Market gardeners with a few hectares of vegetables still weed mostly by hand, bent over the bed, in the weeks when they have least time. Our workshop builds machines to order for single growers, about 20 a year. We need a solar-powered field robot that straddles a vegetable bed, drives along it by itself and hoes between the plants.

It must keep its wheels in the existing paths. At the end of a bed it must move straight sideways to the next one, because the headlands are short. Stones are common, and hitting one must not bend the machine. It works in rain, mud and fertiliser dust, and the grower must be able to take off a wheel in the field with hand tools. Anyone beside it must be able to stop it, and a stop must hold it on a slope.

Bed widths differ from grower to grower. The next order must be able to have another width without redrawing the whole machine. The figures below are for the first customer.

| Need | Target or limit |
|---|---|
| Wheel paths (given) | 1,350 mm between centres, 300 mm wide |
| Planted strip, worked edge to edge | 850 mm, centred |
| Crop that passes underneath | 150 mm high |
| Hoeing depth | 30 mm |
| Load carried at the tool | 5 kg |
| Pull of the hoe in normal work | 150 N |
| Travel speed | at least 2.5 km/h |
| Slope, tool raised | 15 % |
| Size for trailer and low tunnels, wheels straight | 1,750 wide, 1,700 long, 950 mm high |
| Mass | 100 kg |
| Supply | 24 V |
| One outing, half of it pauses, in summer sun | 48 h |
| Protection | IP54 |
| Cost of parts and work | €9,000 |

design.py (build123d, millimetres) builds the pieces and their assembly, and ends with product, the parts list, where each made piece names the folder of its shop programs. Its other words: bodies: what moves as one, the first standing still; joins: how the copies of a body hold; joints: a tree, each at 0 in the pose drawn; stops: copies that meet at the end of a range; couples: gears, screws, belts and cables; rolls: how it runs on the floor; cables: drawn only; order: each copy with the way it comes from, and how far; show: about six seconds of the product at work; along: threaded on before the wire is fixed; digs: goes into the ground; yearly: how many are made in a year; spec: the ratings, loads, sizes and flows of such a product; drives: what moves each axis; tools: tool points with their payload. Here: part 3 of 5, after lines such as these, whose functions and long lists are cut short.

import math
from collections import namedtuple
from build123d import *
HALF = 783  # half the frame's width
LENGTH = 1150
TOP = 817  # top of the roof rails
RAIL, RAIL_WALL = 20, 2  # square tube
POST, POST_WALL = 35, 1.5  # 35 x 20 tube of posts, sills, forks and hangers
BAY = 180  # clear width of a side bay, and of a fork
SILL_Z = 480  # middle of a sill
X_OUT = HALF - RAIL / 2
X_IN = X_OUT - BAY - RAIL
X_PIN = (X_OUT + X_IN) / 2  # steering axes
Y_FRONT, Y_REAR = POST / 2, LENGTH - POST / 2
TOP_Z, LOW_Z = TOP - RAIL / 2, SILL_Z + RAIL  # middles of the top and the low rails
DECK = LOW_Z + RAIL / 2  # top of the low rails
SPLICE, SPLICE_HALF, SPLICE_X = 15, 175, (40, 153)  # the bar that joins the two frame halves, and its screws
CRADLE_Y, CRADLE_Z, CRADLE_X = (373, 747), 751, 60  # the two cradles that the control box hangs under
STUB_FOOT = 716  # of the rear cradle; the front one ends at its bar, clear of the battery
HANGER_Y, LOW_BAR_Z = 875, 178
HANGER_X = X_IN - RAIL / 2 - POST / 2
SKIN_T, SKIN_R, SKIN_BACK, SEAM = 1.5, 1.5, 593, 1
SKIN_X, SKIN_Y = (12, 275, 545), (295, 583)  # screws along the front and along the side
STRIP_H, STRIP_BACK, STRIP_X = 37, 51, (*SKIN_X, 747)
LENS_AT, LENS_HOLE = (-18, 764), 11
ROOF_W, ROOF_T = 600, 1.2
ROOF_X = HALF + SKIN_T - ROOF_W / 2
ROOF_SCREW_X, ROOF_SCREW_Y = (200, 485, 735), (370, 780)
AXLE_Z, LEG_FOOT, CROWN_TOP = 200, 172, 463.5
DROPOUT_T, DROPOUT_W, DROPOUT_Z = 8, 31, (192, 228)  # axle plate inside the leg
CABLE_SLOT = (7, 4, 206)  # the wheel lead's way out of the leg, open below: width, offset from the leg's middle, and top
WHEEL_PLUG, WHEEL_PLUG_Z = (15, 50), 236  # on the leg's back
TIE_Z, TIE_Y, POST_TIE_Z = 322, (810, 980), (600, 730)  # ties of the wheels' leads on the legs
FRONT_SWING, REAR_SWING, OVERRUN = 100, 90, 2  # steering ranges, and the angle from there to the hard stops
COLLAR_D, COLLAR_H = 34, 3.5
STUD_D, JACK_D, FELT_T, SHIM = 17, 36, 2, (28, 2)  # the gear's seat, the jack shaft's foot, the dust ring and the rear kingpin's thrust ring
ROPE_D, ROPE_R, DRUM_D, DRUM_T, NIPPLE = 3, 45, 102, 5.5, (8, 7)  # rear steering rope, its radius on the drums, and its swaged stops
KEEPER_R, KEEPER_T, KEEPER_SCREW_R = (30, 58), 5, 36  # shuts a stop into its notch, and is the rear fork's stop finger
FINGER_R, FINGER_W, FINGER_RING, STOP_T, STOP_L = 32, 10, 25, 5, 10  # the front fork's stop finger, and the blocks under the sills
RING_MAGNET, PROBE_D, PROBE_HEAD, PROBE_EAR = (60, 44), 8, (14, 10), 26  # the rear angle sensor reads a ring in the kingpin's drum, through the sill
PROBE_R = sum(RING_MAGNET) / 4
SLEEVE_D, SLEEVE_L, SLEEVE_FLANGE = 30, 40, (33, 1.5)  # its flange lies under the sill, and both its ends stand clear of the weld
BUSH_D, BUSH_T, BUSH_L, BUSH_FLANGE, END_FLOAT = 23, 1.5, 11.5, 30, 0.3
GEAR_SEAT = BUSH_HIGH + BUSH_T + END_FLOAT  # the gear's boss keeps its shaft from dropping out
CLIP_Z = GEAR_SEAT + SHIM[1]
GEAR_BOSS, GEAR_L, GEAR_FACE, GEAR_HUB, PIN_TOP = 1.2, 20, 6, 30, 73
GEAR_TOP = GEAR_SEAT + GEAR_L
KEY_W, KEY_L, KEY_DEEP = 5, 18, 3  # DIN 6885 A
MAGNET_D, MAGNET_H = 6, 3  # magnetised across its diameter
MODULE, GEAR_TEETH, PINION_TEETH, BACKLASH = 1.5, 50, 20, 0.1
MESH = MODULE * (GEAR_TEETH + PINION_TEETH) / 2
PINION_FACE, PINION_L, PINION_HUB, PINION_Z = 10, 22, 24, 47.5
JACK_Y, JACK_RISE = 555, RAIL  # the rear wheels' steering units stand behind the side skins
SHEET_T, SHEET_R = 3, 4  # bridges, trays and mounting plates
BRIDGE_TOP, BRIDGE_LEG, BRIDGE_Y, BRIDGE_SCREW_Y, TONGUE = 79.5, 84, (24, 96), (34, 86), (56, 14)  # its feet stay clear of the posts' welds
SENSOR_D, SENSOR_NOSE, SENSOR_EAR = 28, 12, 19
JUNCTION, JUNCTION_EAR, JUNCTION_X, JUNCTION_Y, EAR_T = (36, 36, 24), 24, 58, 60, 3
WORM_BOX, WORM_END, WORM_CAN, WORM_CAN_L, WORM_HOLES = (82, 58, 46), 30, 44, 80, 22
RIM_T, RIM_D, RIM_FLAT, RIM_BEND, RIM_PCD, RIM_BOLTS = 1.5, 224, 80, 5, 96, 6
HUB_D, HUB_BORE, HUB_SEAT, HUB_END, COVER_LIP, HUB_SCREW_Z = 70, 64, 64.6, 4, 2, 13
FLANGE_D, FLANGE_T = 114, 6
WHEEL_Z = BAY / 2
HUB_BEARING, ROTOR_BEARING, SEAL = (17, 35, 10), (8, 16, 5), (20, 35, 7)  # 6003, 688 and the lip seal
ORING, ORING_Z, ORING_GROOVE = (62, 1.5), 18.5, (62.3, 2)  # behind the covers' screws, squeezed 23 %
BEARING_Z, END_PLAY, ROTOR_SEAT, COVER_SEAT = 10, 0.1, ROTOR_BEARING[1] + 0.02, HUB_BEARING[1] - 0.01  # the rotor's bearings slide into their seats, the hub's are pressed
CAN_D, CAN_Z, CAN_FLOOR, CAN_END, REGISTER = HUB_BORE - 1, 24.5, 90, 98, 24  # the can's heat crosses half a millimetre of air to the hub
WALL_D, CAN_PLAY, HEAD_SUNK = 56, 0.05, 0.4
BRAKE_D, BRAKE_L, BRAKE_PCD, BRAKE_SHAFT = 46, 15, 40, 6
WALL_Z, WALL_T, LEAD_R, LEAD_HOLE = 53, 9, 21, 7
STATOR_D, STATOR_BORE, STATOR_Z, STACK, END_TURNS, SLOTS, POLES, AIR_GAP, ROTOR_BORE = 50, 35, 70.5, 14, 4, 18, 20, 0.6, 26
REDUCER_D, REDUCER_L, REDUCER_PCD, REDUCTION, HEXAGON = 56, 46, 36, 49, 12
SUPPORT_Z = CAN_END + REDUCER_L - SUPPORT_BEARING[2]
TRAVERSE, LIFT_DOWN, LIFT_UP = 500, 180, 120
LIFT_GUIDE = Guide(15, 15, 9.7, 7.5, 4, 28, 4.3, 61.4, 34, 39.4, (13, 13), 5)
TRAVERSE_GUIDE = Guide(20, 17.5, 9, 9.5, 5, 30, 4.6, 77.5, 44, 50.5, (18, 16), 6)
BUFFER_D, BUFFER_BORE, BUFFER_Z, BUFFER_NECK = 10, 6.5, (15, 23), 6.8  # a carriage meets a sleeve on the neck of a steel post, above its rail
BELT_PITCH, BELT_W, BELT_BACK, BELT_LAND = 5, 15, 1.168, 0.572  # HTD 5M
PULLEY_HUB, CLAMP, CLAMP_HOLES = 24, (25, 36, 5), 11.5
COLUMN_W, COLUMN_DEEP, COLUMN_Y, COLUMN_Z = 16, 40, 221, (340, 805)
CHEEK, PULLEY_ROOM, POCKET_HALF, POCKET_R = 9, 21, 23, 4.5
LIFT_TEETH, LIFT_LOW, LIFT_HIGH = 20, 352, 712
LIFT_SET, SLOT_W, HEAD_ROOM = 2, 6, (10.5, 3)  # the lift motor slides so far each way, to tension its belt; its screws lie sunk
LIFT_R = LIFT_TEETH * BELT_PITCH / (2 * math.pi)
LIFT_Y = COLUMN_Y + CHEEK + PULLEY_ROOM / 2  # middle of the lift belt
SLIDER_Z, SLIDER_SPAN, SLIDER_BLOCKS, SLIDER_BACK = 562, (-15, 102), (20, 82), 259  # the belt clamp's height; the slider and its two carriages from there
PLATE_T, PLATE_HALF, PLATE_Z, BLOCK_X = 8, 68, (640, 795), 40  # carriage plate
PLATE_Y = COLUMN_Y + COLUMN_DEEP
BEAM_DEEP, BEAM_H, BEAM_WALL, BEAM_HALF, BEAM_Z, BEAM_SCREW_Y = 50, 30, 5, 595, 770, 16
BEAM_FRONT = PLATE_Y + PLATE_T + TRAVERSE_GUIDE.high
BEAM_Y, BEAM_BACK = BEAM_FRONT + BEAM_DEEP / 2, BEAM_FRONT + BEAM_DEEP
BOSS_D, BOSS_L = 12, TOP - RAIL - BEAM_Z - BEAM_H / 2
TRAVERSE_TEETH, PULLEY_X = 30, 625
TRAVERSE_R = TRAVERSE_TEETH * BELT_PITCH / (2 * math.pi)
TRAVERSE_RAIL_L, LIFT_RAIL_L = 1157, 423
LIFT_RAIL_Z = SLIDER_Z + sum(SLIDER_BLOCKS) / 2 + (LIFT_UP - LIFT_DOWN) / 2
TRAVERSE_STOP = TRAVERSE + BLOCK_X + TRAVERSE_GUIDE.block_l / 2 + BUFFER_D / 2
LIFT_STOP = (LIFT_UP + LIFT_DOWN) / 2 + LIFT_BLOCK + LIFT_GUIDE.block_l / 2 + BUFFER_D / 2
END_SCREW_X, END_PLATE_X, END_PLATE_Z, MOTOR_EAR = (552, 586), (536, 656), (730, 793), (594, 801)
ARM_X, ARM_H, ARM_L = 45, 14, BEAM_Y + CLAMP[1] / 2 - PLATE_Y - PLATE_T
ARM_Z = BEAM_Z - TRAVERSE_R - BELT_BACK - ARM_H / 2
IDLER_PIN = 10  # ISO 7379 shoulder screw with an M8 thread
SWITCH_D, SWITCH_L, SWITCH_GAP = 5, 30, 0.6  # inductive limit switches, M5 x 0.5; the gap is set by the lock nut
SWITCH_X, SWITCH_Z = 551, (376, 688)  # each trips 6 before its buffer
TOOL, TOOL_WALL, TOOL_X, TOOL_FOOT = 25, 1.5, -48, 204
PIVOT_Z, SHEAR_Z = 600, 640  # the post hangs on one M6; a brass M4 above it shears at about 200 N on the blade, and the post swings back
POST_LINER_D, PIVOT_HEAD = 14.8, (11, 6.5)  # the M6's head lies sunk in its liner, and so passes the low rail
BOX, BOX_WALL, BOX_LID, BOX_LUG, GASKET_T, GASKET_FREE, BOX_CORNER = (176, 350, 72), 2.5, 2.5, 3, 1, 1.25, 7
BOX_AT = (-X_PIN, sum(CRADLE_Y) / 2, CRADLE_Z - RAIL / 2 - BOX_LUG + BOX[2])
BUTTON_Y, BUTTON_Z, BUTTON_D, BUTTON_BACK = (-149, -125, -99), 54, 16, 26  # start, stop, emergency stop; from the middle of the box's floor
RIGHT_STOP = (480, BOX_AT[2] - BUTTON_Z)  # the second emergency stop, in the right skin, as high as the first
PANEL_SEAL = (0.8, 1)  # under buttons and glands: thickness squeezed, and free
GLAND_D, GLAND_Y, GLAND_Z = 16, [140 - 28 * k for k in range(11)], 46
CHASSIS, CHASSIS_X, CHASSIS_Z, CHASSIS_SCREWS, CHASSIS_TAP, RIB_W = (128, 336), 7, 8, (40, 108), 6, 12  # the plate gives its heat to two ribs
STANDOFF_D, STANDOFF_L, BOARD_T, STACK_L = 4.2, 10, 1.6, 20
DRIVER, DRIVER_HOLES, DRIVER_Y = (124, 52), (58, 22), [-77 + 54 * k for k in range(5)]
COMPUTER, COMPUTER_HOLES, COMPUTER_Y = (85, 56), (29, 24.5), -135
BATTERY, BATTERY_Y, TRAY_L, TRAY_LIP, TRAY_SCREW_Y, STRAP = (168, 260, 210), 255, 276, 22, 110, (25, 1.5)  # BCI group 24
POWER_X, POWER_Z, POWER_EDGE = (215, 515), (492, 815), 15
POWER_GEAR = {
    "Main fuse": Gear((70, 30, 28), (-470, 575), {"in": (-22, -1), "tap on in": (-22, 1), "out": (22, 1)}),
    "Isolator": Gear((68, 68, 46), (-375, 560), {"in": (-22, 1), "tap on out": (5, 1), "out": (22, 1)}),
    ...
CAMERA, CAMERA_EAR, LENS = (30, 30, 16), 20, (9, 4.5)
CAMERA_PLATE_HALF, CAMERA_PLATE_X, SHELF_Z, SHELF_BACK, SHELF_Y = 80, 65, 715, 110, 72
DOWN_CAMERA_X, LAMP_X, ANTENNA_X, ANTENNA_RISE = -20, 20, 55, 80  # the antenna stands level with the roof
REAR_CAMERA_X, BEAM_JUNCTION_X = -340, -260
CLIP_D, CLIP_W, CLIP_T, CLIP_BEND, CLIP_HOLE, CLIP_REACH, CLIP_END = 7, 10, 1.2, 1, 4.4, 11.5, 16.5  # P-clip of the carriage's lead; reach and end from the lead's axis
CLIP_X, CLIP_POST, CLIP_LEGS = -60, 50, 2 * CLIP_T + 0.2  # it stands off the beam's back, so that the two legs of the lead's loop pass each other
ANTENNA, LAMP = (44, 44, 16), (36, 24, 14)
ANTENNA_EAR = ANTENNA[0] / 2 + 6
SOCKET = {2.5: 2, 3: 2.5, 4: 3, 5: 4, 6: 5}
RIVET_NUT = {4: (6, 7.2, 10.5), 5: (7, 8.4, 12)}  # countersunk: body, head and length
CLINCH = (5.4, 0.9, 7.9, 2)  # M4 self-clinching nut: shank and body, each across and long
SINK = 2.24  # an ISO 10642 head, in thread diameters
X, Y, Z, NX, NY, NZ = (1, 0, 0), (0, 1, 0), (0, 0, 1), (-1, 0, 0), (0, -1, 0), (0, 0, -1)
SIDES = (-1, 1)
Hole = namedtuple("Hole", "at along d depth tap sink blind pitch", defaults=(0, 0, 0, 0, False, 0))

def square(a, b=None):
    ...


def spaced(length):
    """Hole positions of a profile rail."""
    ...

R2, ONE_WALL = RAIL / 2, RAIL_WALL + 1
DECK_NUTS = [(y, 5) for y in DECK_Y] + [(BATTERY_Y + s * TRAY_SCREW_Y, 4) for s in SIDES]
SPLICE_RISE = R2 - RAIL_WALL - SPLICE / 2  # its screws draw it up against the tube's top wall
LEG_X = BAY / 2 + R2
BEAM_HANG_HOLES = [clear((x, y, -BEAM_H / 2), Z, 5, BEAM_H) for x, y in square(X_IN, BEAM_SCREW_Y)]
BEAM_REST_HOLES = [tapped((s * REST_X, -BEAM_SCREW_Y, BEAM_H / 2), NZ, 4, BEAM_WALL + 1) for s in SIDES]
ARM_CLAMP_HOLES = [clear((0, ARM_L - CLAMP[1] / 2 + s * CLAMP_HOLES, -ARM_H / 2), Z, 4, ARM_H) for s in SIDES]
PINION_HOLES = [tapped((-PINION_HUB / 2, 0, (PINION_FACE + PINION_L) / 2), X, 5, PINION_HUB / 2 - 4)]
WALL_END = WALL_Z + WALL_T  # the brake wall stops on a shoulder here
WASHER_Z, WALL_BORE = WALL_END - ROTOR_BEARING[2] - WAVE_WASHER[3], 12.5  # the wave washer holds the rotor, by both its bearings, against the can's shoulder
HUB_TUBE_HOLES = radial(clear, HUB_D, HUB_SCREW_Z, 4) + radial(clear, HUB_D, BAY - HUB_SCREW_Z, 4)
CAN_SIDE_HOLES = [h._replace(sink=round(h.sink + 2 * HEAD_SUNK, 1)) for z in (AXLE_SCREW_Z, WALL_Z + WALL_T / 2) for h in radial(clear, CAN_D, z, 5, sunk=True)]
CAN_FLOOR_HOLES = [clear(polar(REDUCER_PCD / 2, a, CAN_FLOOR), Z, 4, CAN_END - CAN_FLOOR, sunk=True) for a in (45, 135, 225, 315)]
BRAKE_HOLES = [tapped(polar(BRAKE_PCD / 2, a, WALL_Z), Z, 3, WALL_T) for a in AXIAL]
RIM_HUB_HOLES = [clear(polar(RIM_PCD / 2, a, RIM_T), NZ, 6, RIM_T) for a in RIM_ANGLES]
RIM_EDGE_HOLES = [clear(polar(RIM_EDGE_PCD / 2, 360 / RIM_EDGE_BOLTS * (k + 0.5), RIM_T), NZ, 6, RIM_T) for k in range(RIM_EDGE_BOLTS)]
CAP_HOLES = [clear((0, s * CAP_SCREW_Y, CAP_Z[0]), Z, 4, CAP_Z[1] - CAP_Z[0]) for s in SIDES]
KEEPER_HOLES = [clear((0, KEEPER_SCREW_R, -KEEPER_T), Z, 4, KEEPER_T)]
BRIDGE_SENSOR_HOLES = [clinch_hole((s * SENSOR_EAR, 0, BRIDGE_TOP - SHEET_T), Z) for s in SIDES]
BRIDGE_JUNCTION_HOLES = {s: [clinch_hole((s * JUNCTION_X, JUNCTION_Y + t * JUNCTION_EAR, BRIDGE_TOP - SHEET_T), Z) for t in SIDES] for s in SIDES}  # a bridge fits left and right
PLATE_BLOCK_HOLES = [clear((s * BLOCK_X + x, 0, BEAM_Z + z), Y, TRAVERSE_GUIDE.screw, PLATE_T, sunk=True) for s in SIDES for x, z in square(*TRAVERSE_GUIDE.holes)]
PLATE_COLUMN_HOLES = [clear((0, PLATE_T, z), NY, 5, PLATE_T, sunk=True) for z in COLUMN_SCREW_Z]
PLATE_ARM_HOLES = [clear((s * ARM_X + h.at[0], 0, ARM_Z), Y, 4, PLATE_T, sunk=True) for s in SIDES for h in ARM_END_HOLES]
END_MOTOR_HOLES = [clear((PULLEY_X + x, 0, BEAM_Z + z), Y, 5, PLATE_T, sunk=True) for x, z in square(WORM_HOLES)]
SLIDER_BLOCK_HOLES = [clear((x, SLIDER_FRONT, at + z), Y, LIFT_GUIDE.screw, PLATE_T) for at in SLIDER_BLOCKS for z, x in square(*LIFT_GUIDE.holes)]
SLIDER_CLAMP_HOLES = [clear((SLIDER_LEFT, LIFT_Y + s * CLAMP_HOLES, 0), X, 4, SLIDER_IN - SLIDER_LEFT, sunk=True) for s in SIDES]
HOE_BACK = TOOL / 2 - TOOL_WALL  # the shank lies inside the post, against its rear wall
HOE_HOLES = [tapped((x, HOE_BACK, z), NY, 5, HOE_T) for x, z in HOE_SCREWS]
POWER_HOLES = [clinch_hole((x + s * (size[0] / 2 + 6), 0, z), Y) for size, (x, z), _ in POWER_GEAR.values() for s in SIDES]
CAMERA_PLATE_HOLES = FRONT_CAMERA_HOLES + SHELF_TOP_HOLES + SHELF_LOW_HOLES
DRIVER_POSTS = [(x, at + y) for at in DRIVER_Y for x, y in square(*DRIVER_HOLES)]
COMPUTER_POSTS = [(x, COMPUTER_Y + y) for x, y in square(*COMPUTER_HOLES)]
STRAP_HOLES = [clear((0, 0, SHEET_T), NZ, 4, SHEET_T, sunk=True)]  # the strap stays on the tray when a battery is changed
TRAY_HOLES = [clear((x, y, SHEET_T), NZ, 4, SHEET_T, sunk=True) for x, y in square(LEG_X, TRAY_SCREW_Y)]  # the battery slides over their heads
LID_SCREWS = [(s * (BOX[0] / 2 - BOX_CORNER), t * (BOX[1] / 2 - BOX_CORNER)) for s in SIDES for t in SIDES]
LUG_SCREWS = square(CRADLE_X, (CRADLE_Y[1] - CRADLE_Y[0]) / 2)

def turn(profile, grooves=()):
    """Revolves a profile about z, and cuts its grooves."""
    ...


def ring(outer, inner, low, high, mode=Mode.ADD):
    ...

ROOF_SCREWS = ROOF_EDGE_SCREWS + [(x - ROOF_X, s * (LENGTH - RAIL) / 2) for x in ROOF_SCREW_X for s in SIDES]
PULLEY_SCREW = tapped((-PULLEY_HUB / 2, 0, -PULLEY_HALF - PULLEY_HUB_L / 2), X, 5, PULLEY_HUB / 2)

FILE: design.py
# ================================================================ fasteners
def hex_socket(af, top, depth):
    with BuildSketch(Plane.XY.offset(top)) as section:
        RegularPolygon(af / 2, 6, major_radius=False)
    extrude(section.sketch, amount=-depth, mode=Mode.SUBTRACT)


def make_screw(name):
    kind, size = name.split()
    d, length = map(float, size[1:].split("x"))
    tip = [(d, -length, 0.12 * d)]
    with BuildPart() as part:
        if kind == "ISO7380":
            head = min(1.9 * d, 10.5)
            turn((tip + [(d, 0), (head, 0), (head, 0.08 * d), (0.9 * head, 0.23 * d), (0.68 * head, 0.42 * d), (0.41 * head, 0.55 * d)], []))
            hex_socket(SOCKET[d] * 0.8, 0.55 * d, 0.32 * d)
        elif kind == "ISO4762":
            head = {2.5: 4.5, 3: 5.5, 4: 7, 5: 8.5, 6: 10}[d]
            turn((tip + [(d, 0), (head, 0), (head, d, 0.08 * d)], []))
            hex_socket(SOCKET[d], d, 0.55 * d)
        elif kind == "ISO10642":
            turn((tip + [(d, -(SINK - 1) * d / 2), (SINK * d, 0)], []))
            hex_socket(SOCKET[d] * 0.8, 0, 0.44 * d)
        elif kind == "ISO4026":
            turn((tip + [(d, 0)], []))
            hex_socket(d / 2, 0, 0.47 * d)
        else:
            turn((tip + [(d, 0)], []))
            with BuildSketch():
                RegularPolygon(5, 6, major_radius=False)
            extrude(amount=4)
    return part.part


def make_nut(d, af, height, collar=0):
    with BuildPart() as part:
        with BuildSketch():
            RegularPolygon(af / 2, 6, major_radius=False)
        extrude(amount=height)
        if collar:
            turn(([(0.94 * af, height), (0.8 * af, height + collar)], []))
        ring(d, 0, 0, height + collar, Mode.SUBTRACT)
    return part.part


def make_rivet_nut(d):
    body, head, length = RIVET_NUT[d]  # its shank as sold, without the bulge that setting raises
    with BuildPart() as part:
        turn(([(body, -length, 0.4), (body, (body - head) / 2), (head, 0)], [(d, -length), (d, -length / 2), (d + 0.6, -length / 2), (d + 0.6, 0)]))
    return part.part


def make_clinch_nut():
    shank, sunk, body, height = CLINCH
    with BuildPart() as part:
        turn(([(shank, -sunk), (shank, 0), (body, 0), (body, height)], [(4, -sunk), (4, height)]))
    return part.part


def make_washer(outside, bore, t):
    with BuildPart() as part:
        ring(outside, bore, 0, t)
    return part.part


def make_shoulder_screw(length):
    with BuildPart() as part:
        turn(([(8, -length - 13, 0.8), (8, -length), (IDLER_PIN - 0.02, -length), (IDLER_PIN - 0.02, 0), (16, 0), (16, 7, 0.8)], []))
        hex_socket(5, 7, 4)
    return part.part


def make_standoff(d, af, length):
    """A hexagon standoff, male below and female above."""
    with BuildPart() as part:
        add(make_nut(d, af, length))
        ring(d, 0, -6, length - 8)
    return part.part


# ================================================================ where each copy stands, what it moves with, and when it goes in
PLACES, BODIES = {}, {"frame": []}
JOINS, JOINTS, COUPLES, DRIVES, STOPS, ORDER, WHEELS = [], [], [], [], [], [], []
HERE, OVER, ABOUT = Location(), Rot(180, 0, 0), Rot(0, 0, 180)
WORLD = Rot(0, 0, 90)  # from the chassis to the assembly
HAND = {-1: "left", 1: "right"}


def point(place, x=0, y=0, z=0):
    return [round(v, 3) + 0.0 for v in (WORLD * place * Pos(x, y, z)).position]


def heading(place, along=Z):
    return [round(v, 4) + 0.0 for v in (place * Pos(*along)).position - place.position]


def turned(way):
    return heading(WORLD, way)


def facing(at, z, x=X):
    return Plane(at, x_dir=x, z_dir=z).location


def put(name, place, body="frame"):
    """Sets one copy of a piece, and gives the copy's name."""
    PLACES.setdefault(name, []).append(WORLD * place)
    copy = f"{name}-{len(PLACES[name])}"
    BODIES.setdefault(body, []).append(copy)
    return copy


def step(copies, way, travel):
    return {"put": [copies] if isinstance(copies, str) else list(copies), "from": turned(way), "travel": travel}


def guided(copy, *moves):
    return {"put": [copy], "path": [turned(move) for move in moves]}


def built(name, steps, way=None, travel=0):
    """A group that is built on the bench, and the step that brings it in."""
    return [{"group": name, "steps": steps}, step("@" + name, way, travel) if way else {"put": ["@" + name]}]


def screwed(name, place, holes, body="frame", raised=0):
    """A screw in each hole, its head so far above the hole's mouth; gives their steps."""
    ways = {}
    for h in holes:
        seat = place * Plane(h.at, z_dir=-Vector(h.along)).location * Pos(0, 0, raised)
        ways.setdefault(tuple(heading(seat)), []).append(put(name, seat, body))
    return [step(copies, way, float(name.split("x")[-1]) + 2) for way, copies in ways.items()]


def downward(points, z):
    return [Hole((x, y, z), NZ) for x, y in points]


def join(kind, one, *others):
    JOINS.extend([one, other, kind] for other in others)


def hinge(name, on, moves, place, swing=None):
    JOINTS.append({"name": name, "type": "hinge", "on": on, "moves": moves, "at": point(place), "axis": turned(heading(place)), **({"range": [-swing, swing]} if swing else {})})


def eared(name, place, reach, body="frame"):
    """A sealed unit with the two screws in its ears."""
    return [step(put(name, place, body), heading(place), 15)] + screwed("Button screw M4x8", place, downward([(-reach, 0), (reach, 0)], EAR_T), body)


def clinched(name, place, holes):
    """A sheet with its nuts pressed in."""
    sheet, steps = put(name, place), []
    for h in holes:
        seat = place * Plane(h.at, z_dir=-Vector(h.along)).location
        nut = put("Clinch nut", seat)
        join("press", nut, sheet)
        steps.append(step(nut, heading(seat), 10))
    return [{"put": [sheet]}, *steps]


# ---------------------------------------------------------------- frame
def stop_places(swing, reach, width):
    """Under a sill, where the corner of a fork's finger arrives just past each end of its swing."""
    x, y, _ = (Rot(0, 0, -swing - OVERRUN) * Pos(width / 2, reach)).position
    return [Pos(s * x, y - STOP_T / 2, -STOP_T / 2) for s in SIDES]


STOP_PLACES = {Y_FRONT: stop_places(FRONT_SWING, FINGER_R, FINGER_W), Y_REAR: stop_places(REAR_SWING, KEEPER_R[1], NIPPLE[0])}
SILL_TURN = {-1: HERE, 1: ABOUT}  # the sensor's holes lie inboard


def frame_half(s):
    flip, inward = HERE if s > 0 else Rot(0, 180, 0), (-s, 0, 0)
    posts = {(x, y): put("Post", Pos(s * x, y, SILL_Z - R2)) for x in (X_IN, X_OUT) for y in (Y_FRONT, Y_REAR)}
    low = {X_IN: put("Inner low rail", Pos(s * X_IN, 0, LOW_Z)), X_OUT: put("Outer low rail", Pos(s * X_OUT, 0, LOW_Z) * flip)}
    top = {X_IN: put("Inner top rail", Pos(s * X_IN, 0, TOP_Z)), X_OUT: put("Outer top rail", Pos(s * X_OUT, 0, TOP_Z) * flip)}
    ends = {Y_FRONT: put("Front top rail", Pos(0, R2, TOP_Z) * flip), Y_REAR: put("Rear top rail", Pos(0, LENGTH - R2, TOP_Z) * flip)}
    front = put("Front low rail", Pos(0, R2, LOW_Z) * flip)
    steps = [{"put": [low[X_IN]]}, step(low[X_OUT], Z, 30), step(posts.values(), Z, 60), step(front, inward, 30)]
    for (x, y), post in posts.items():
        join("weld", post, low[x], top[x])
    join("weld", front, posts[X_IN, Y_FRONT])
    sills, sleeves = {}, []
    for y, z in ((Y_FRONT, SILL_Z), (JACK_Y, LOW_Z), (Y_REAR, SILL_Z)):
        under = Pos(s * X_PIN, y, z - R2)
        sills[y], sleeve = put("Sill", under * Pos(0, 0, R2) * SILL_TURN[s]), put("Sleeve", under)
        stops = [put("Stop block", under * place) for place in STOP_PLACES.get(y, ())]
        join("weld", sills[y], sleeve, *stops, *(low.values() if y == JACK_Y else (posts[X_IN, y], posts[X_OUT, y])))
        steps += [step(sills[y], NZ, 40), step([sleeve, *stops], NZ, SLEEVE_L + 5)]
        sleeves.append((sleeve, under))
    steps += [step(top.values(), Z, 30), step(ends.values(), Z, 30)]
    for y, rail in ends.items():
        join("weld", rail, *top.values(), posts[X_IN, y])
    bosses = [put("Beam boss", Pos(s * X_IN, BEAM_Y + t * BEAM_SCREW_Y, TOP - RAIL - BOSS_L)) for t in SIDES]
    join("weld", top[X_IN], *bosses)
    steps.append(step(bosses, NZ, 20))
    for z, rail in ((LOW_Z, low[X_IN]), (TOP_Z, top[X_IN])):
        liner = put("Rail liner", facing((s * (X_IN - R2), HANGER_Y, z), (s, 0, 0), Y))
        join("weld", liner, rail)
        steps.append(step(liner, inward, 25))
    aside = (s * 260, 0, 0)
    seats = [(size, rail, (s * x, y, DECK), Z, aside) for x, rail in low.items() for y, size in DECK_NUTS]
    seats.append((4, sills[Y_REAR], (s * (X_PIN - PROBE_R - PROBE_EAR), Y_REAR, SILL_Z + R2), Z, (0, 100, 0)))
    seats += [(4, rail, (s * HALF, y, z), (s, 0, 0), aside) for rail, z in ((low[X_OUT], LOW_Z), (top[X_OUT], TOP_Z)) for y in SKIN_Y]
    seats += [(4, front, (s * x, 0, LOW_Z), NY, aside) for x in SKIN_X[1:]] + [(4, ends[Y_FRONT], (s * x, 0, TOP_Z), NY, aside) for x in STRIP_X[1:]]
    seats += [(4, rail, (s * x, y, TOP), Z, aside) for rail, y in zip(ends.values(), (R2, LENGTH - R2)) for x in ROOF_SCREW_X] + [(4, top[X_OUT], (s * X_OUT, y, TOP), Z, aside) for y in ROOF_SCREW_Y]
    seats += [(4, rail, (s * x, RAIL, z), Y, (0, 0, 400)) for rail, z in ((front, LOW_Z), (ends[Y_FRONT], TOP_Z)) for x in POWER_X if s < 0]
    for y, name, foot in zip(CRADLE_Y, ("Front stub", "Cradle stub"), (CRADLE_Z - R2, STUB_FOOT)) if s < 0 else ():
        stubs = [put(name, Pos(s * x, y, foot)) for x in top]
        bar = put("Cradle bar", Pos(s * X_PIN, y, CRADLE_Z) * OVER)
        for stub, rail in zip(stubs, top.values()):
            join("weld", stub, rail, bar)
        steps += [step(stubs, NZ, 20), step(bar, NZ, 50)]
        seats += [(5, bar, (s * X_PIN + t * CRADLE_X, y, CRADLE_Z - R2), NZ, (0, 0, -400)) for t in SIDES]
    for size, tube, at, way, then in seats:
        nut = put(f"Rivet nut M{size}", Plane(at, z_dir=way).location)
        join("crimp", nut, tube)
        steps.append(guided(nut, Vector(way) * 15, then))
    for sleeve, under in sleeves:
        for end in (under * Pos(0, 0, SLEEVE_L), under * Pos(0, 0, -SLEEVE_FLANGE[1]) * OVER):
            bush = put("Bush", end)
            join("press", bush, sleeve)
            steps.append(step(bush, heading(end), 15))
    return steps


SPLICED = [(Pos(0, R2, TOP_Z), "Button screw M5x30"), (Pos(0, LENGTH - R2, TOP_Z), "Button screw M5x30"), (Pos(0, R2, LOW_Z), "Button screw M5x16")]
ORDER += built("left half", frame_half(-1))
ORDER.append(step([put("Splice", place * Pos(0, 0, SPLICE_RISE)) for place, _ in SPLICED], X, SPLICE_HALF + 10))
ORDER += built("right half", frame_half(1), X, SPLICE_HALF + 10)
for place, screw in SPLICED:
    ORDER += screwed(screw, place, downward([(s * x, 0) for s in SIDES for x in SPLICE_X], R2))


# ---------------------------------------------------------------- a corner: motor, wheel, fork and steering
def bearing(name, place, inner, outer):
    return [put(name + " inner ring", place, inner), put(name + " outer ring", place, outer)]


def hub_motor(corner, at):
    fork, rotor, wheel = (f"{corner} {part}" for part in ("fork", "rotor", "wheel"))
    out, inward = heading(at), heading(at, NZ)
    can = put("Motor can", at, fork)
    reducer = [put("Reducer case", at, fork), put("Reducer input", at, rotor), put("Reducer output", at, wheel)]
    stator = [put(name, at, fork) for name in ("Stator", "Windings", "Hall board")]
    shaft, magnets, wall = put("Rotor shaft", at, rotor), put("Magnet ring", at, rotor), put("Brake wall", at, fork)
    bearings = [bearing("Rotor bearing", at * Pos(0, 0, z), rotor, fork) for z in (CAN_FLOOR, WALL_END - ROTOR_BEARING[2])]
    brake = [put("Brake", at, fork), put("Brake disc", at, rotor)]
    # The cores are potted in the axle's grommet with neutral-cure silicone, which stands here without a body
    axle, grommet = put("Motor axle", at, fork), put("Axle grommet", at, fork)
    sleeve, washer = put("Lead grommet", at * Pos(LEAD_R, 0, WALL_Z), fork), put("Wave washer", at * Pos(0, 0, WASHER_Z), fork)
    join("press", grommet, axle)
    join("press", sleeve, wall)
    join("glue", stator[0], can)
    join("glue", magnets, shaft)
    join("press", shaft, *[inner for inner, _ in bearings])
    hinge(rotor, fork, rotor, at)
    COUPLES.append({"follows": rotor, "drive": wheel, "ratio": REDUCTION, "between": reducer[1:], "unit": True})
    DRIVES.append({"joint": wheel, "by": [stator[0], magnets], "rated": 18, "peak": 30, "speed": 230, "brake": True})
    return axle, [
        {"put": [can]}, step(reducer, out, 10), *screwed("Countersunk screw M4x14", at, CAN_FLOOR_HOLES, fork), step(stator, inward, 70),
        *built(rotor, [{"put": [shaft]}, step(bearings[0], out, 25), step(bearings[1], inward, 25), step(magnets, inward, 50)], inward, 95),
        *built(corner + " brake wall", [{"put": [wall]}, step(washer, out, 10), step(sleeve, inward, 12)], inward, 45),
        step(brake, inward, 35), *screwed("Button screw M3x20", at, BRAKE_HOLES, fork, BRAKE_L), step(axle, inward, 15),
        *screwed("Countersunk screw M4x8", at, CAN_SIDE_HOLES, fork, -HEAD_SUNK), step(grommet, inward, 30)]


def motor_wheel(corner, at):
    fork, wheel = corner + " fork", corner + " wheel"
    out, inward = heading(at), heading(at, NZ)
    middle, far = at * Pos(0, 0, WHEEL_Z), at * Pos(0, 0, BAY) * OVER
    tube, flange = put("Hub tube", at, wheel), put("Hub flange", middle * Pos(0, 0, -RIM_T - FLANGE_T), wheel)
    tyre = [put("Tyre", middle, wheel), put("Inner tube", middle, wheel)]
    join("weld", tube, flange)
    hinge(wheel, fork, wheel, middle)
    WHEELS.append([wheel, tyre[0]])
    steps = [{"put": [tube]}, step(flange, out, 100), step(put("Rim half", middle * OVER, wheel), out, 150), step(tyre, out, 160), step(put("Rim half", middle, wheel), out, 100)]
    steps += screwed("Button screw M6x12", middle, RIM_EDGE_HOLES, wheel) + screwed("Button screw M6x10", middle, RIM_HUB_HOLES, wheel)
    steps.append(step([put("Lock nut M6", middle * OVER * Pos(h.at), wheel) for h in RIM_EDGE_HOLES], inward, 60))
    axle, motor = hub_motor(corner, at)
    stub, spacer = put("Stub axle", at, fork), put("Seal spacer", at, fork)
    join("glue", spacer, axle)
    covers = {}
    for name, end, shaft in (("Drive cover", far, stub), ("Inner cover", at, axle)):
        cover, way = put(name, at, wheel), heading(end, NZ)
        rings, seal = bearing("Hub bearing", end * Pos(0, 0, BEARING_Z), fork, wheel), put("Hub seal", end * Pos(0, 0, HUB_END - COVER_LIP), wheel)
        join("press", cover, rings[1], seal)
        join("press", shaft, rings[0])
        # The stub axle takes its bearing first; a sleeve then presses the outer ring into the cover, and the seal follows over a fitting cone.
        seated = built(corner + " stub axle", [{"put": [stub]}, step(rings, inward, 15)], way, 25) if shaft == stub else [step(rings, way, 25)]
        bench = [{"put": [cover]}, *seated, step(seal, way, 25), step(put("O-ring", end * Pos(0, 0, ORING_Z), wheel), heading(end), 30)]
        if shaft == stub:
            support = bearing("Support bearing", at * Pos(0, 0, SUPPORT_Z), fork, wheel)
            join("glue", cover, support[1])
            bench.append(step(support, inward, 12))
        covers[name] = built(f"{corner} {name.lower()}", bench, way, 40)
    # The drive cover goes onto the reducer's hexagon in sight, on the bench; then both slide into the hub as one.
    steps += built(corner + " motor", motor + covers["Drive cover"], out, BAY + 20) + screwed("Button screw M4x10", at, HUB_TUBE_HOLES[3:], wheel)
    return steps + covers["Inner cover"] + screwed("Button screw M4x10", at, HUB_TUBE_HOLES[:3], wheel) + [step(spacer, inward, 25)]


def dust_ring(unit):
    """It rides in on the shaft's collar, and is squeezed under the sleeve."""
    return step(put("Felt ring", unit * Pos(0, 0, COLLAR_H + (BUSH_T - FELT_T) / 2)), Z, PIN_TOP)


def steering_unit(corner, unit, out, shaft_body, front):
    """Gear, bridge, worm motor, pinion and junction box over a steering shaft; +y points to the pinion."""
    drive = corner + " pinion"
    motor = unit * Pos(0, MESH, BRIDGE_TOP) * (HERE if out > 0 else ABOUT) * OVER
    meshed = unit * Pos(0, MESH, 0) * Rot(0, 0, 90 + 180 / PINION_TEETH)
    gear, pinion = put("Steering gear", unit * Pos(0, 0, GEAR_SEAT) * Rot(0, 0, 90), shaft_body), put("Steering pinion", meshed * Pos(0, 0, PINION_Z), drive)
    key = put("Key", unit * facing((0, STUD_D / 2 - KEY_DEEP, GEAR_SEAT + GEAR_L / 2), Y, Z), shaft_body)
    worm = [put("Steering gearbox", motor), put("Steering motor", motor), put("Steering motor shaft", meshed * Pos(0, 0, BRIDGE_TOP) * OVER, drive)]
    hinge(drive, "frame", drive, meshed)
    COUPLES.append({"follows": drive, "drive": shaft_body.replace("fork", "steering"), "ratio": -GEAR_TEETH / PINION_TEETH, "between": [pinion, gear]})
    DRIVES.append({"joint": corner + " steering", "by": [worm[0], worm[2]], "rated": 23 if front else 20, "peak": 40, "speed": 23,
                   "brake": True})  # no brake of its own: the worm locks itself
    bench = [*clinched("Front bridge" if front else "Rear bridge", unit, BRIDGE_SENSOR_HOLES * front + BRIDGE_JUNCTION_HOLES[out]), step(worm, Z, 40),
             *screwed("Button screw M5x10", motor, downward(square(WORM_HOLES), SHEET_T)),
             step(pinion, NZ, 30), *screwed("Set screw M5x6", meshed * Pos(0, 0, PINION_Z), PINION_HOLES, drive, -0.01),
             *eared("Junction box", unit * Pos(out * JUNCTION_X, JUNCTION_Y, BRIDGE_TOP) * Rot(0, 0, 90), JUNCTION_EAR)]
    if front:
        bench += eared("Angle sensor", unit * Pos(0, 0, BRIDGE_TOP), SENSOR_EAR)
    foot = DECK + SHEET_T - unit.position.Z
    return [step(key, heading(unit, Y), 10), step(gear, Z, 45), step(put("Gear circlip", unit * Pos(0, 0, GEAR_TOP + 0.1), shaft_body), Z, 20),
            {"group": corner + " steering unit", "steps": bench}, guided(f"@{corner} steering unit", (0, 0, 40), heading(unit, (0, 100, 0)), heading(unit, (out * 300, 0, 0))),
            *[guided(put("Button screw M5x16", unit * Pos(s * LEG_X, y, foot)), (0, 0, 17), heading(unit, (s * 160, 0, 0)), (0, 0, -600)) for s in SIDES for y in BRIDGE_SCREW_Y]]


def rope_drive(corner, s, pivot, drum):
    """From the jack shaft and its steering unit to the drum on a rear fork; the sensor reads that drum, whatever the rope does."""
    fork, jack, stand = corner + " fork", corner + " jack shaft", Pos(s * X_PIN, JACK_Y, CROWN_TOP) * ABOUT
    unit, probe = stand * Pos(0, 0, JACK_RISE), Pos(s * X_PIN, Y_REAR, SILL_Z + R2) * SILL_TURN[s] * Pos(PROBE_R, 0, 0)
    shaft, winch, rope = put("Jack shaft", stand, jack), put("Rope drum", stand, jack), put("Steering rope", Pos(s * X_PIN, JACK_Y, CROWN_TOP + DRUM_T / 2))
    join("weld", shaft, winch)
    hinge(jack, "frame", jack, stand)
    COUPLES.append({"follows": jack, "drive": corner + " steering", "between": [winch, drum], "belt": rope})
    steps = [step(put("Shim ring", pivot * Pos(0, 0, GEAR_SEAT), fork), Z, 30), step(put("Shaft circlip", pivot * Pos(0, 0, CLIP_Z), fork), Z, 30),
             step(put("Rear angle sensor", probe), Z, RAIL + 5), *screwed("Button screw M4x16", probe, downward([(PROBE_EAR, 0)], EAR_T)),
             *built(jack, [{"put": [shaft]}, step(winch, NZ, 10), dust_ring(unit)], NZ, 100), *steering_unit(corner, unit, -s, jack, False)]
    # The stops are swaged on the rope beforehand, and go into their notches with it
    ends = ((pivot, fork), (stand, jack))
    steps += [step(put("Rope nipple", place * Pos(0, ROPE_R, DRUM_T / 2), body), heading(place, Y), 15) for place, body in ends] + [{"put": [rope], "in_place": "wound"}]
    for place, body in ends:
        steps += [step(put("Rope keeper", place, body), NZ, 10), *screwed("Button screw M4x10", place, KEEPER_HOLES, body)]
    return steps


def tied(name, place, *held, body="frame"):
    tie = put(name, place, body)
    join("tie", tie, *held)
    return {"put": [tie], "in_place": "tied"}


def corner_steps(s, y):
    front = y == Y_FRONT
    corner = f"{'front' if front else 'rear'} {HAND[s]}"
    fork, foot, pivot = corner + " fork", Pos(s * X_PIN, y, 0), Pos(s * X_PIN, y, CROWN_TOP)
    crown, kingpin = put("Crown", pivot * Pos(0, 0, -R2), fork), put("Front kingpin" if front else "Rear kingpin", pivot, fork)
    legs = {t: put(f"{HAND[t].title()} leg", foot * Pos(t * LEG_X, 0, 0), fork) for t in SIDES}
    dropouts = {t: foot * Pos(t * (BAY / 2 + POST_WALL + DROPOUT_T / 2), 0, 0) for t in SIDES}
    plates = {t: put("Axle plate", place, fork) for t, place in dropouts.items()}  # a dummy axle keeps them in line while they are welded
    top = put("Stop finger" if front else "Rope drum", pivot, fork)
    magnet = put("Magnet", pivot * Pos(0, 0, PIN_TOP - MAGNET_H), fork) if front else put("Ring magnet", pivot * Pos(0, 0, COLLAR_H), fork)
    join("weld", crown, kingpin, top, *legs.values())
    join("glue", magnet, kingpin if front else top)
    for t in SIDES:
        join("weld", legs[t], plates[t])
    hinge(corner + " steering", "frame", fork, pivot, FRONT_SWING if front else REAR_SWING)
    steps = built(fork, [{"put": [crown]}, step(kingpin, Z, 30), step(legs.values(), NZ, 30), step(plates.values(), NZ, 60),
                         step(top, Z, PIN_TOP + 5), step(magnet, Z, PIN_TOP), dust_ring(pivot)], NZ, 90)
    steps += steering_unit(corner, pivot, s, fork, True) if front else rope_drive(corner, s, pivot, top)
    steps += built(corner + " wheel", motor_wheel(corner, facing((s * (X_PIN - BAY / 2), y, AXLE_Z), (s, 0, 0), Z)), NZ, 260)
    for place in dropouts.values():
        steps += [step(put("Axle cap", place, fork), NZ, 200), *screwed("Cap screw M4x20", place, CAP_HOLES, fork)]
    inner = Pos(s * X_IN, y, 0)
    plug = put("Wheel plug", inner * Pos(0, (POST + WHEEL_PLUG[0]) / 2, WHEEL_PLUG_Z), fork)
    steps += [step(plug, Y, 20), tied("Plug tie", inner * Pos(0, 0, WHEEL_PLUG_Z + WHEEL_PLUG[1] / 2), legs[-s], plug, body=fork), tied("Leg tie", inner * Pos(0, 0, TIE_Z), legs[-s], body=fork)]
    if not front:
        steps += [tied("Rail tie", facing((s * X_IN, along, TOP_Z), Y), f"Inner top rail-{1 + (s > 0)}") for along in TIE_Y]
        steps += [tied("Post tie", inner * Pos(0, 0, z) * Rot(0, 0, 90 * s), f"Post-{2 + 4 * (s > 0)}") for z in POST_TIE_Z]
    return steps


for y in (Y_FRONT, Y_REAR):
    for s in SIDES:
        ORDER += corner_steps(s, y)


# ---------------------------------------------------------------- traverse and lift
def limit_switch(tip, way, seat, body):
    """tip: its sensing face; seat: from there to the face that its lock nut bears on."""
    place = Plane(tip, z_dir=way).location
    return [step(put("Limit switch", place, body), way, 30), step(put("Switch nut", place * Pos(0, 0, seat), body), way, 30)]


def guide(name, size, screw, place, length, blocks, fixed, moving, stop):
    rail = put(name + " rail", place, fixed)
    carriages = [put(name + " block", place * Pos(x, 0, 0), moving) for x in blocks]
    posts, buffers = ([put(piece, place * Pos(s * stop, 0, 0), fixed) for s in SIDES] for piece in ("Buffer post", "Buffer"))
    for buffer, post in zip(buffers, posts):
        join("press", buffer, post)
    steps = [step(rail, NY, 20), *screwed(screw, place, downward([(x, 0) for x in spaced(length)], size.grip), fixed)]
    steps += [step(carriage, heading(place, X), length) for carriage in carriages] + [step(posts, NY, 10), step(buffers, NY, 10)]
    steps += screwed("Cap screw M4x30", place, downward([(s * stop, 0) for s in SIDES], BUFFER_Z[1]), fixed)
    return carriages, buffers, steps


def belt_axis(name, on, moves, axis, span, meets, drive, pulley, idler, belt, clamp, radius):
    """The slide, its stops, and the two pulleys that follow it."""
    JOINTS.append({"name": name, "type": "slide", "on": on, "moves": moves, "at": point(drive), "axis": turned(axis), "range": list(span)})
    STOPS.extend({"joint": name, "at": end, "between": list(pair)} for end, pair in zip(span, meets))
    COUPLES.append({"follows": name + " pulley", "drive": name, "ratio": round(math.degrees(1 / radius), 4), "between": [pulley, clamp], "belt": belt})
    COUPLES.append({"follows": name + " idler", "drive": name + " pulley", "between": [idler, pulley], "belt": belt})


BEAM_AT, PLATE_AT, COLUMN_AT = Pos(0, BEAM_Y, BEAM_Z), Pos(0, PLATE_Y, 0), Pos(0, COLUMN_Y + COLUMN_DEEP / 2, 0)
END_AT, ARMS_AT, SLIDER_AT, TOOL_AT = Pos(0, BEAM_BACK, 0), [Pos(s * ARM_X, PLATE_Y + PLATE_T, ARM_Z) for s in SIDES], Pos(0, 0, SLIDER_Z), Pos(TOOL_X, LIFT_Y, 0)
TRAVERSE_MOTOR_AT, LIFT_MOTOR_AT = facing((PULLEY_X, BEAM_BACK + PLATE_T, BEAM_Z), NY, NX), facing((0, PLATE_Y + PLATE_T, LIFT_HIGH), NY, Z)
CLIP_AT = facing((CLIP_X, BEAM_BACK + CLIP_POST, BEAM_Z), Y, Z)
IDLER_L = (40, CHEEK + PULLEY_ROOM)

def gantry_steps():
    wheel = {s: facing((s * PULLEY_X, BEAM_Y, BEAM_Z), NY) for s in SIDES}
    blocks, buffers, rail = guide("Traverse", TRAVERSE_GUIDE, "Cap screw M5x14", facing((0, BEAM_FRONT, BEAM_Z), NY), TRAVERSE_RAIL_L, (-BLOCK_X, BLOCK_X), "frame", "carriage", TRAVERSE_STOP)
    motor = [put("Traverse gearbox", TRAVERSE_MOTOR_AT), put("Traverse motor", TRAVERSE_MOTOR_AT), put("Traverse motor shaft", TRAVERSE_MOTOR_AT * ABOUT, "traverse pulley")]
    pulley, idler, belt = put("Traverse pulley", wheel[1], "traverse pulley"), put("Traverse idler", wheel[-1], "traverse idler"), put("Traverse belt", wheel[-1])
    # This belt is cut from the roll, and the clamp holds one of its ends over each arm; it stands here closed
    clamp = put("Traverse clamp", Pos(0, BEAM_Y, BEAM_Z - TRAVERSE_R + BELT_LAND), "carriage")
    end_screws = lambda s: [Hole((s * x, PLATE_T, BEAM_Z), NY) for x in END_SCREW_X]
    beam = [{"put": [put("Beam", BEAM_AT)]}, *rail, step([put("Motor plate", END_AT), put("Idler plate", END_AT)], Y, 20),
            step([put("Washer M5", END_AT * facing(h.at, Y)) for h in end_screws(-1)], Y, 10),
            *screwed("Button screw M5x16", END_AT, end_screws(-1), raised=1), *screwed("Button screw M5x16", END_AT, end_screws(1)),
            step(motor, Y, 50), *screwed("Countersunk screw M5x14", END_AT, END_MOTOR_HOLES), step(pulley, NY, 35), *screwed("Set screw M5x6", wheel[1], [PULLEY_SCREW], "traverse pulley", -0.01),
            step(idler, NY, 20), step(put("Traverse idler pin", facing((-PULLEY_X, BEAM_BACK - IDLER_L[0], BEAM_Z), NY)), NY, 60), {"put": [belt], "in_place": "wound"},
            *eared("Camera", facing((REAR_CAMERA_X, BEAM_BACK, BEAM_Z), Y), CAMERA_EAR), *eared("Junction box", facing((BEAM_JUNCTION_X, BEAM_BACK, BEAM_Z), Y), JUNCTION_EAR),
            step(put("Clip post", CLIP_AT * Pos(0, 0, -CLIP_POST) * Rot(0, 0, 90)), Y, 10), step(put("Cable clip", CLIP_AT * Pos(-CLIP_REACH, 0, 0)), Y, 10),
            step(put("Washer M4", CLIP_AT * Pos(0, 0, CLIP_LEGS)), Y, 10), *screwed("Button screw M4x10", CLIP_AT, downward([(0, 0)], CLIP_LEGS), raised=0.8)]
    tip = PLATE_Y + PLATE_T + ARM_L + SWITCH_GAP
    for s in SIDES:
        beam += limit_switch((s * SWITCH_X, tip, ARM_Z), Y, BEAM_BACK + PLATE_T - tip, "frame")
    belt_axis("traverse", "frame", "carriage", X, (-TRAVERSE, TRAVERSE), zip(blocks, buffers), wheel[1], pulley, idler, belt, clamp, TRAVERSE_R)
    hinge("traverse pulley", "frame", "traverse pulley", wheel[1])
    hinge("traverse idler", "frame", "traverse idler", wheel[-1])
    DRIVES.append({"joint": "traverse", "by": [motor[0], motor[2]], "rated": 110, "peak": 220, "speed": 200})

    high, low = facing((0, LIFT_Y, LIFT_HIGH), NY), facing((0, LIFT_Y, LIFT_LOW), NY, Z)
    blocks, buffers, rail = guide("Lift", LIFT_GUIDE, "Cap screw M4x16", facing((0, COLUMN_Y, LIFT_RAIL_Z), NY, Z), LIFT_RAIL_L,
                                  [SLIDER_Z + z - LIFT_RAIL_Z for z in SLIDER_BLOCKS], "carriage", "slider", LIFT_STOP)
    motor = [put("Lift gearbox", LIFT_MOTOR_AT, "carriage"), put("Lift motor", LIFT_MOTOR_AT, "carriage"), put("Lift motor shaft", LIFT_MOTOR_AT * Rot(0, 0, -90), "lift pulley")]
    pulley, idler, belt = put("Lift pulley", high, "lift pulley"), put("Lift idler", low, "lift idler"), put("Lift belt", low, "carriage")
    grip = put("Lift clamp", facing((BELT_LAND - LIFT_R, LIFT_Y, SLIDER_Z), X, Z), "slider")
    tip = BELT_LAND - LIFT_R + CLAMP[2] + SWITCH_GAP
    lift = [{"put": [put("Column", COLUMN_AT, "carriage")]}, *rail, step(idler, NZ, 40), step(put("Lift idler pin", facing((0, COLUMN_Y, LIFT_LOW), NY), "carriage"), NY, 50),
            step(pulley, Y, 50), step(grip, NX, 20), {"put": [belt], "in_place": "wound"}, step(put("Carriage plate", PLATE_AT, "carriage"), Y, 20),
            *screwed("Countersunk screw M5x20", PLATE_AT, PLATE_COLUMN_HOLES, "carriage"), step(motor, Y, 40),
            *screwed("Button screw M5x12", PLATE_AT, [Hole((x, HEAD_ROOM[1], LIFT_HIGH + z), Y) for x, z in square(WORM_HOLES)], "carriage"),
            *screwed("Set screw M5x6", high, [PULLEY_SCREW], "lift pulley", -0.01),
            step([put("Clamp arm", arm, "carriage") for arm in ARMS_AT], Y, 20), *screwed("Countersunk screw M4x20", PLATE_AT, PLATE_ARM_HOLES, "carriage"),
            *[s for z in SWITCH_Z for s in limit_switch((tip, COLUMN_Y + CHEEK / 2, z), X, COLUMN_W / 2 - tip, "carriage")],
            step(put("Slider", SLIDER_AT, "slider"), NY, 80), *screwed("Cap screw M4x12", SLIDER_AT, SLIDER_BLOCK_HOLES, "slider"),
            *screwed("Countersunk screw M4x25", SLIDER_AT, SLIDER_CLAMP_HOLES, "slider")]
    belt_axis("lift", "carriage", "slider", Z, (-LIFT_DOWN, LIFT_UP), zip(blocks, buffers), high, pulley, idler, belt, grip, -LIFT_R)
    hinge("lift pulley", "carriage", "lift pulley", high)
    hinge("lift idler", "carriage", "lift idler", low)
    DRIVES.append({"joint": "lift", "by": [motor[0], motor[2]], "rated": 260, "peak": 500, "speed": 80, "brake": True})  # no brake of its own: the worm locks itself

    pivot = TOOL_AT * facing((-TOOL / 2, 0, PIVOT_Z), X, Y)
    post, liner = put("Tool post", TOOL_AT, "slider"), put("Post liner", pivot, "slider")
    join("weld", post, liner)
    tool = [{"put": [post]}, step(liner, NX, 30), step(put("Tool holder", TOOL_AT, "slider"), NZ, 50), step(put("Hoe", TOOL_AT, "slider"), NZ, 80),
            *screwed("Cap screw M5x8", TOOL_AT, HOE_HOLES, "slider", TOOL_WALL)]
    return [{"group": "beam", "steps": beam}, guided("@beam", (0, 0, -8), (1500, 0, 0)), *screwed("Cap screw M5x40", BEAM_AT, BEAM_HANG_HOLES),
            step(clamp, Y, 50), *built("lift", lift, NY, 100), *screwed("Countersunk screw M5x12", PLATE_AT, PLATE_BLOCK_HOLES, "carriage"),
            *[s for arm in ARMS_AT for s in screwed("Cap screw M4x20", arm, ARM_CLAMP_HOLES, "carriage")], *built("tool", tool, NX, 30),
            step(put("Cap screw M6x30", pivot * Pos(0, 0, PIVOT_HEAD[1]) * OVER, "slider"), NX, 45), step(put("Shear screw", TOOL_AT * facing((HOE_BACK, 0, SHEAR_Z), NX, Y), "slider"), NX, TOOL + 15)]


ORDER += gantry_steps()


# ---------------------------------------------------------------- low bar
def low_bar_steps():
    bar = put("Low bar", Pos(0, HANGER_Y, LOW_BAR_Z))
    welded, bolted = [{"put": [bar]}], []
    for s in SIDES:
        hanger = put("Hanger", Pos(s * HANGER_X, HANGER_Y, 0))
        gusset = put("Gusset", Pos(s * (HANGER_X - POST / 2), HANGER_Y, LOW_BAR_Z + R2) * (ABOUT if s > 0 else HERE))
        liners = [put("Hanger liner", facing((s * (HANGER_X - POST / 2), HANGER_Y, z), (s, 0, 0), Y)) for z in (LOW_Z, TOP_Z)]
        join("weld", hanger, bar, gusset, *liners)
        join("weld", gusset, bar)
        welded += [step(hanger, (s, 0, 0), 20), step(gusset, Y, 20), step(liners, (s, 0, 0), 40)]
        seats = [facing((s * (X_IN + R2), HANGER_Y, z), (s, 0, 0), Y) for z in (LOW_Z, TOP_Z)]
        bolted += [step([put("Bolt M6x65", seat * Pos(0, 0, -RAIL - POST) * OVER) for seat in seats], (-s, 0, 0), 70),
                   step([put("Washer M6", seat) for seat in seats], (s, 0, 0), 15), step([put("Lock nut M6", seat * Pos(0, 0, 1.6)) for seat in seats], (s, 0, 0), 15)]
    return built("low bar", welded, NZ, 400) + bolted


ORDER += low_bar_steps()

# ---------------------------------------------------------------- electrics
BOX_PLACE = Pos(*BOX_AT) * OVER
POWER_AT = {name: facing((x, RAIL + SHEET_T, z), Y) for name, (_, (x, z), _) in POWER_GEAR.items()}
BUTTONS = {"Start button": (BUTTON_D - 1, 5), "Stop button": (BUTTON_D - 1, 5), "Emergency stop": (30, 22)}  # head's diameter and height


def control_box_steps():
    chassis = BOX_PLACE * Pos(CHASSIS_X, 0, CHASSIS_Z)
    boards, plate = chassis * Pos(0, 0, STANDOFF_L), put("Chassis plate", chassis)
    posts = [put(name, chassis * Pos(x, y, 0)) for name, points in (("Standoff M3", DRIVER_POSTS), ("Standoff M2.5", COMPUTER_POSTS)) for x, y in points]
    join("press", plate, *posts)
    upper, lid = boards * Pos(0, COMPUTER_Y, BOARD_T + STACK_L), BOX_PLACE * Pos(0, 0, BOX[2] + GASKET_T)
    base = put("Box base", BOX_PLACE)
    panel = []
    for s, names, row, z, nut in ((-1, BUTTONS, BUTTON_Y, BUTTON_Z, "Button nut"), (1, ["Gland"] * len(GLAND_Y), GLAND_Y, GLAND_Z, "Gland nut")):
        seats = [BOX_PLACE * facing((s * BOX[0] / 2, y, z), (s, 0, 0), Y) for y in row]
        panel += [step([put("Panel seal", seat * Pos(0, 0, (PANEL_SEAL[0] - PANEL_SEAL[1]) / 2)) for seat in seats], (s, 0, 0), 30),
                  step([put(name, seat * Pos(0, 0, PANEL_SEAL[0])) for name, seat in zip(names, seats)], (s, 0, 0), 40),
                  step([put(nut, seat * Pos(0, 0, -BOX_WALL) * OVER) for seat in seats], (-s, 0, 0), 25)]
    bench = [{"put": [base]}, *built("chassis", [{"put": [plate]}, step(posts, Z, 15)], NZ, 80), *screwed("Button screw M4x8", chassis, downward(square(*CHASSIS_SCREWS), SHEET_T)),
             step([put("Driver board", boards * Pos(0, y, 0)) for y in DRIVER_Y], NZ, 70), *screwed("Button screw M3x6", boards, downward(DRIVER_POSTS, BOARD_T)),
             step(put("Computer", boards * Pos(0, COMPUTER_Y, 0)), NZ, 70), step([put("Stack post", boards * Pos(x, y, BOARD_T)) for x, y in COMPUTER_POSTS], NZ, 10),
             step(put("Supervisor board", upper), NZ, 50), *screwed("Cap screw M2.5x6", upper, downward(square(*COMPUTER_HOLES), BOARD_T)), *panel]
    return [{"group": "control box", "steps": bench}, guided("@control box", (0, 0, -85), (-260, 0, 0)), *screwed("Button screw M5x16", BOX_PLACE, downward(LUG_SCREWS, BOX[2])),
            step(put("Box gasket", lid * Pos(0, 0, -(GASKET_T + GASKET_FREE) / 2)), NZ, 20), step(put("Box lid", lid), NZ, 20), *screwed("Button screw M4x10", lid, downward(LID_SCREWS, BOX_LID))]


def power_steps():
    plate = clinched("Power plate", Pos(0, RAIL, 0), POWER_HOLES)
    for name, (size, _, _) in POWER_GEAR.items():
        plate += eared(name, POWER_AT[name], size[0] / 2 + 6)
    steps = built("power plate", plate, Y, 40)
    steps += [guided(put("Button screw M4x16", facing((-x, RAIL + SHEET_T, z), Y)), (0, 20, 0), (0, 0, way)) for x in POWER_X for z, way in ((LOW_Z, -400), (TOP_Z, 100))]
    under, mast = (lambda x: Pos(x, SHELF_Y, SHELF_Z) * Rot(0, 0, 90) * OVER), Pos(ANTENNA_X, SHELF_Y, SHELF_Z + SHEET_T) * Rot(0, 0, 90)
    shelf = [*clinched("Camera plate", HERE, CAMERA_PLATE_HOLES), *eared("Camera", facing((LENS_AT[0], RAIL, LENS_AT[1]), NY), CAMERA_EAR), *eared("Camera", under(DOWN_CAMERA_X), CAMERA_EAR),
             *eared("Lamp", under(LAMP_X), LAMP[0] / 2 + 6), step([put("Antenna post", mast * Pos(s * ANTENNA_EAR, 0, 0)) for s in SIDES], Z, 10),
             *eared("Antenna", mast * Pos(0, 0, ANTENNA_RISE), ANTENNA_EAR)]
    steps += built("camera plate", shelf, Y, 40) + screwed("Button screw M4x16", HERE, [Hole((s * CAMERA_PLATE_X, RAIL + SHEET_T, TOP_Z), NY) for s in SIDES])
    for s in SIDES:
        tray = Pos(s * X_PIN, BATTERY_Y, DECK)
        seat = tray * Pos(0, 0, SHEET_T)
        held = [put("Battery tray", tray), put("Battery", seat), put("Battery strap", seat * (ABOUT if s > 0 else HERE))]
        join("tie", held[2], held[1])
        below = tray * Pos(0, 0, -STRAP[1]) * OVER
        steps += [step(held[0], (s, 0, 0), 240), *screwed("Countersunk screw M4x14", tray, TRAY_HOLES),
                  *screwed("Countersunk screw M4x12", tray, STRAP_HOLES), step(held[1], (-s, 0, 0), 220), {"put": [held[2]], "in_place": "wound"},
                  step(put("Washer M4", below), NZ, 12), step(put("Lock nut M4", below * Pos(0, 0, 0.8)), NZ, 12)]
    return steps


ORDER += control_box_steps() + power_steps()

# ---------------------------------------------------------------- skins and roof
for s, hole in zip(SIDES, BEAM_REST_HOLES):
    seat = BEAM_AT * Pos(*hole.at)
    ORDER += built(f"{HAND[s]} roof rest", [{"put": [put("Roof rest", seat)]}, step(put("Nut M4", seat), NZ, 15)], Z, 15)
for s in SIDES:
    roof = Pos(s * ROOF_X, LENGTH / 2, TOP) * (HERE if s > 0 else ABOUT)
    sheet, panel = put("Roof sheet", roof), put("Solar panel", roof * Pos(0, 0, ROOF_T))
    join("glue", sheet, panel)
    ORDER += [step(put(f"{HAND[s].title()} skin", HERE), NY, SKIN_BACK + 30), step(put(f"{HAND[s].title()} strip", HERE), NY, STRIP_BACK + 10)]
    ORDER += screwed("Button screw M4x16", HERE, [Hole((s * x, -SKIN_T, LOW_Z), Y) for x in SKIN_X] + [Hole((s * x, -2 * SKIN_T, TOP_Z), Y) for x in STRIP_X]
                     + [Hole((s * (HALF + SKIN_T), y, z), (-s, 0, 0)) for y in SKIN_Y for z in (LOW_Z, TOP_Z)])
    if s > 0:  # the second emergency stop goes in from outside: on the skin, its back would not pass the front post
        seat = facing((HALF + SKIN_T, *RIGHT_STOP), X, Y)
        ORDER += [step(put("Panel seal", seat * Pos(0, 0, (PANEL_SEAL[0] - PANEL_SEAL[1]) / 2)), X, 30), step(put("Emergency stop", seat * Pos(0, 0, PANEL_SEAL[0])), X, 40),
                  step(put("Button nut", seat * Pos(0, 0, -SKIN_T) * OVER), NX, 25)]
    ORDER += built(f"{HAND[s]} roof", [{"put": [sheet]}, step(panel, Z, 20)], Z, 30) + screwed("Button screw M4x16", roof, downward(ROOF_SCREWS, ROOF_T))


# ================================================================ cables
# Looms and leads are tied to the rails and the beam every 200; only the wheel leads' ties are pieces
CABLES = []
POWER_LOOM, LOOM, POWER_LEAD, TWIN_LEAD, MOTOR_LEAD, SIGNAL_LEAD, THIN_LEAD, WIRE, RIBBON = 10, 9, 7, 6, 5, 4, 3, 2, 1.5  # diameters
CARRIAGE_LEAD = CLIP_D  # 2 x 0.75 and 8 x 0.14 mm2, fine-stranded in polyurethane, for constant flexing
WHEEL_LEAD = 6  # 3 x 0.5, 2 x 0.25 and 6 x 0.14 mm2
# its cores inside leg and hub, each with its diameter and its place in the bundle: Hall sensors with thermistor, three phases, brake
WHEEL_CORES = [(2.4, 1.5, 0, "grey"), (1.5, 0.3, 1.8, "yellow"), (1.5, -1.2, 1.5, "green"), (1.5, -1.9, 0, "blue"), (2, -0.2, -1.6, "red")]
BEND, FLEX_BEND = 3.1, 4  # radius of a bend, in diameters: laid fast, and where a drive flexes the lead
LANE_Z, THIN_LANE_Z = TOP - 8, TOP - 4  # the ways forward under the roof: looms beyond the column's travel, thin leads over its top
GLAND_X, GLAND_END = (BOX[0] / 2 + PANEL_SEAL[0] + z for z in (-8, 25))  # a gland's inner and outer end
GLANDS = dict(zip(("front left", "supply 1 to 3", "supply 4 and 5", "control", "front cameras", "antenna and lamp", "rear camera", "tool", "front right", "rear right", "rear left"), GLAND_Y))
SHARED = 2.5  # two leads lie so far from the middle of a gland with a two-hole insert
RED = {"finish": "red rubber"}


def passing(body, place, at, way):
    return [body, point(place, *at), turned(heading(place, Vector(way).normalized()))]


def laid(d, corners, place=HERE, body="frame", radius=0):
    """A cable's way, straight from corner to corner and round at each."""
    corners = [Vector(c) for c in corners]
    ways = [(b - a).normalized() for a, b in zip(corners, corners[1:])]
    points = [(corners[0], ways[0])]
    for corner, u, v in zip(corners[1:], ways, ways[1:]):
        half = math.radians(u.get_angle(v)) / 2
        before = (radius or BEND * d) * math.tan(half)
        middle = [(corner + (v - u).normalized() * (before * math.tan(half / 2)), u + v)] * (half > 0.4)
        points += [(corner - u * before, u), *middle, (corner + v * before, v)]
    return [passing(body, place, at, way) for at, way in points + [(corners[-1], ways[-1])]]


def cable(d, *corners, place=HERE, body="frame", finish="black rubber", then=()):
    CABLES.append({"d": d, "finish": finish, "through": laid(d, corners, place, body) + list(then)})


def loom(gland, *corners, d=LOOM, aside=0):
    y, z = BOX_AT[1] - GLANDS[gland] - aside, BOX_AT[2] - GLAND_Z
    cable(d, (BOX_AT[0] + GLAND_X, y, z), (max(corners[0][0], BOX_AT[0] + GLAND_END + 1.5 * BEND * d), y, z), *corners)


def lane(x, y, z=LANE_Z):
    return (x, BEAM_BACK + 16, z), (x, y, z)


def wheel_cores(s, y, fork):
    """From the motor through wall, axle and leg to the plug."""
    wheel, gap, plug = facing((s * (X_PIN - BAY / 2), y, AXLE_Z), (s, 0, 0), Z), -R2 - CABLE_SLOT[1] - 0.7, (POST + WHEEL_PLUG[0]) / 2
    for d, u, v, colour in WHEEL_CORES:
        x, end, z = (-14, WALL_Z - BRAKE_L, 31) if colour == "red" else (LEAD_R + u, STATOR_Z - END_TURNS - 1.2, 33 - u)
        way = [(x, v, end), (x, v, z), (u, v, z), (u, v, gap + v), (u, plug - u, gap + v), (WHEEL_PLUG_Z - AXLE_Z, plug - u, v - R2)]
        cable(d, *[(a, -s * b, c) for a, b, c in way], place=wheel, body=fork, finish=colour + " rubber")
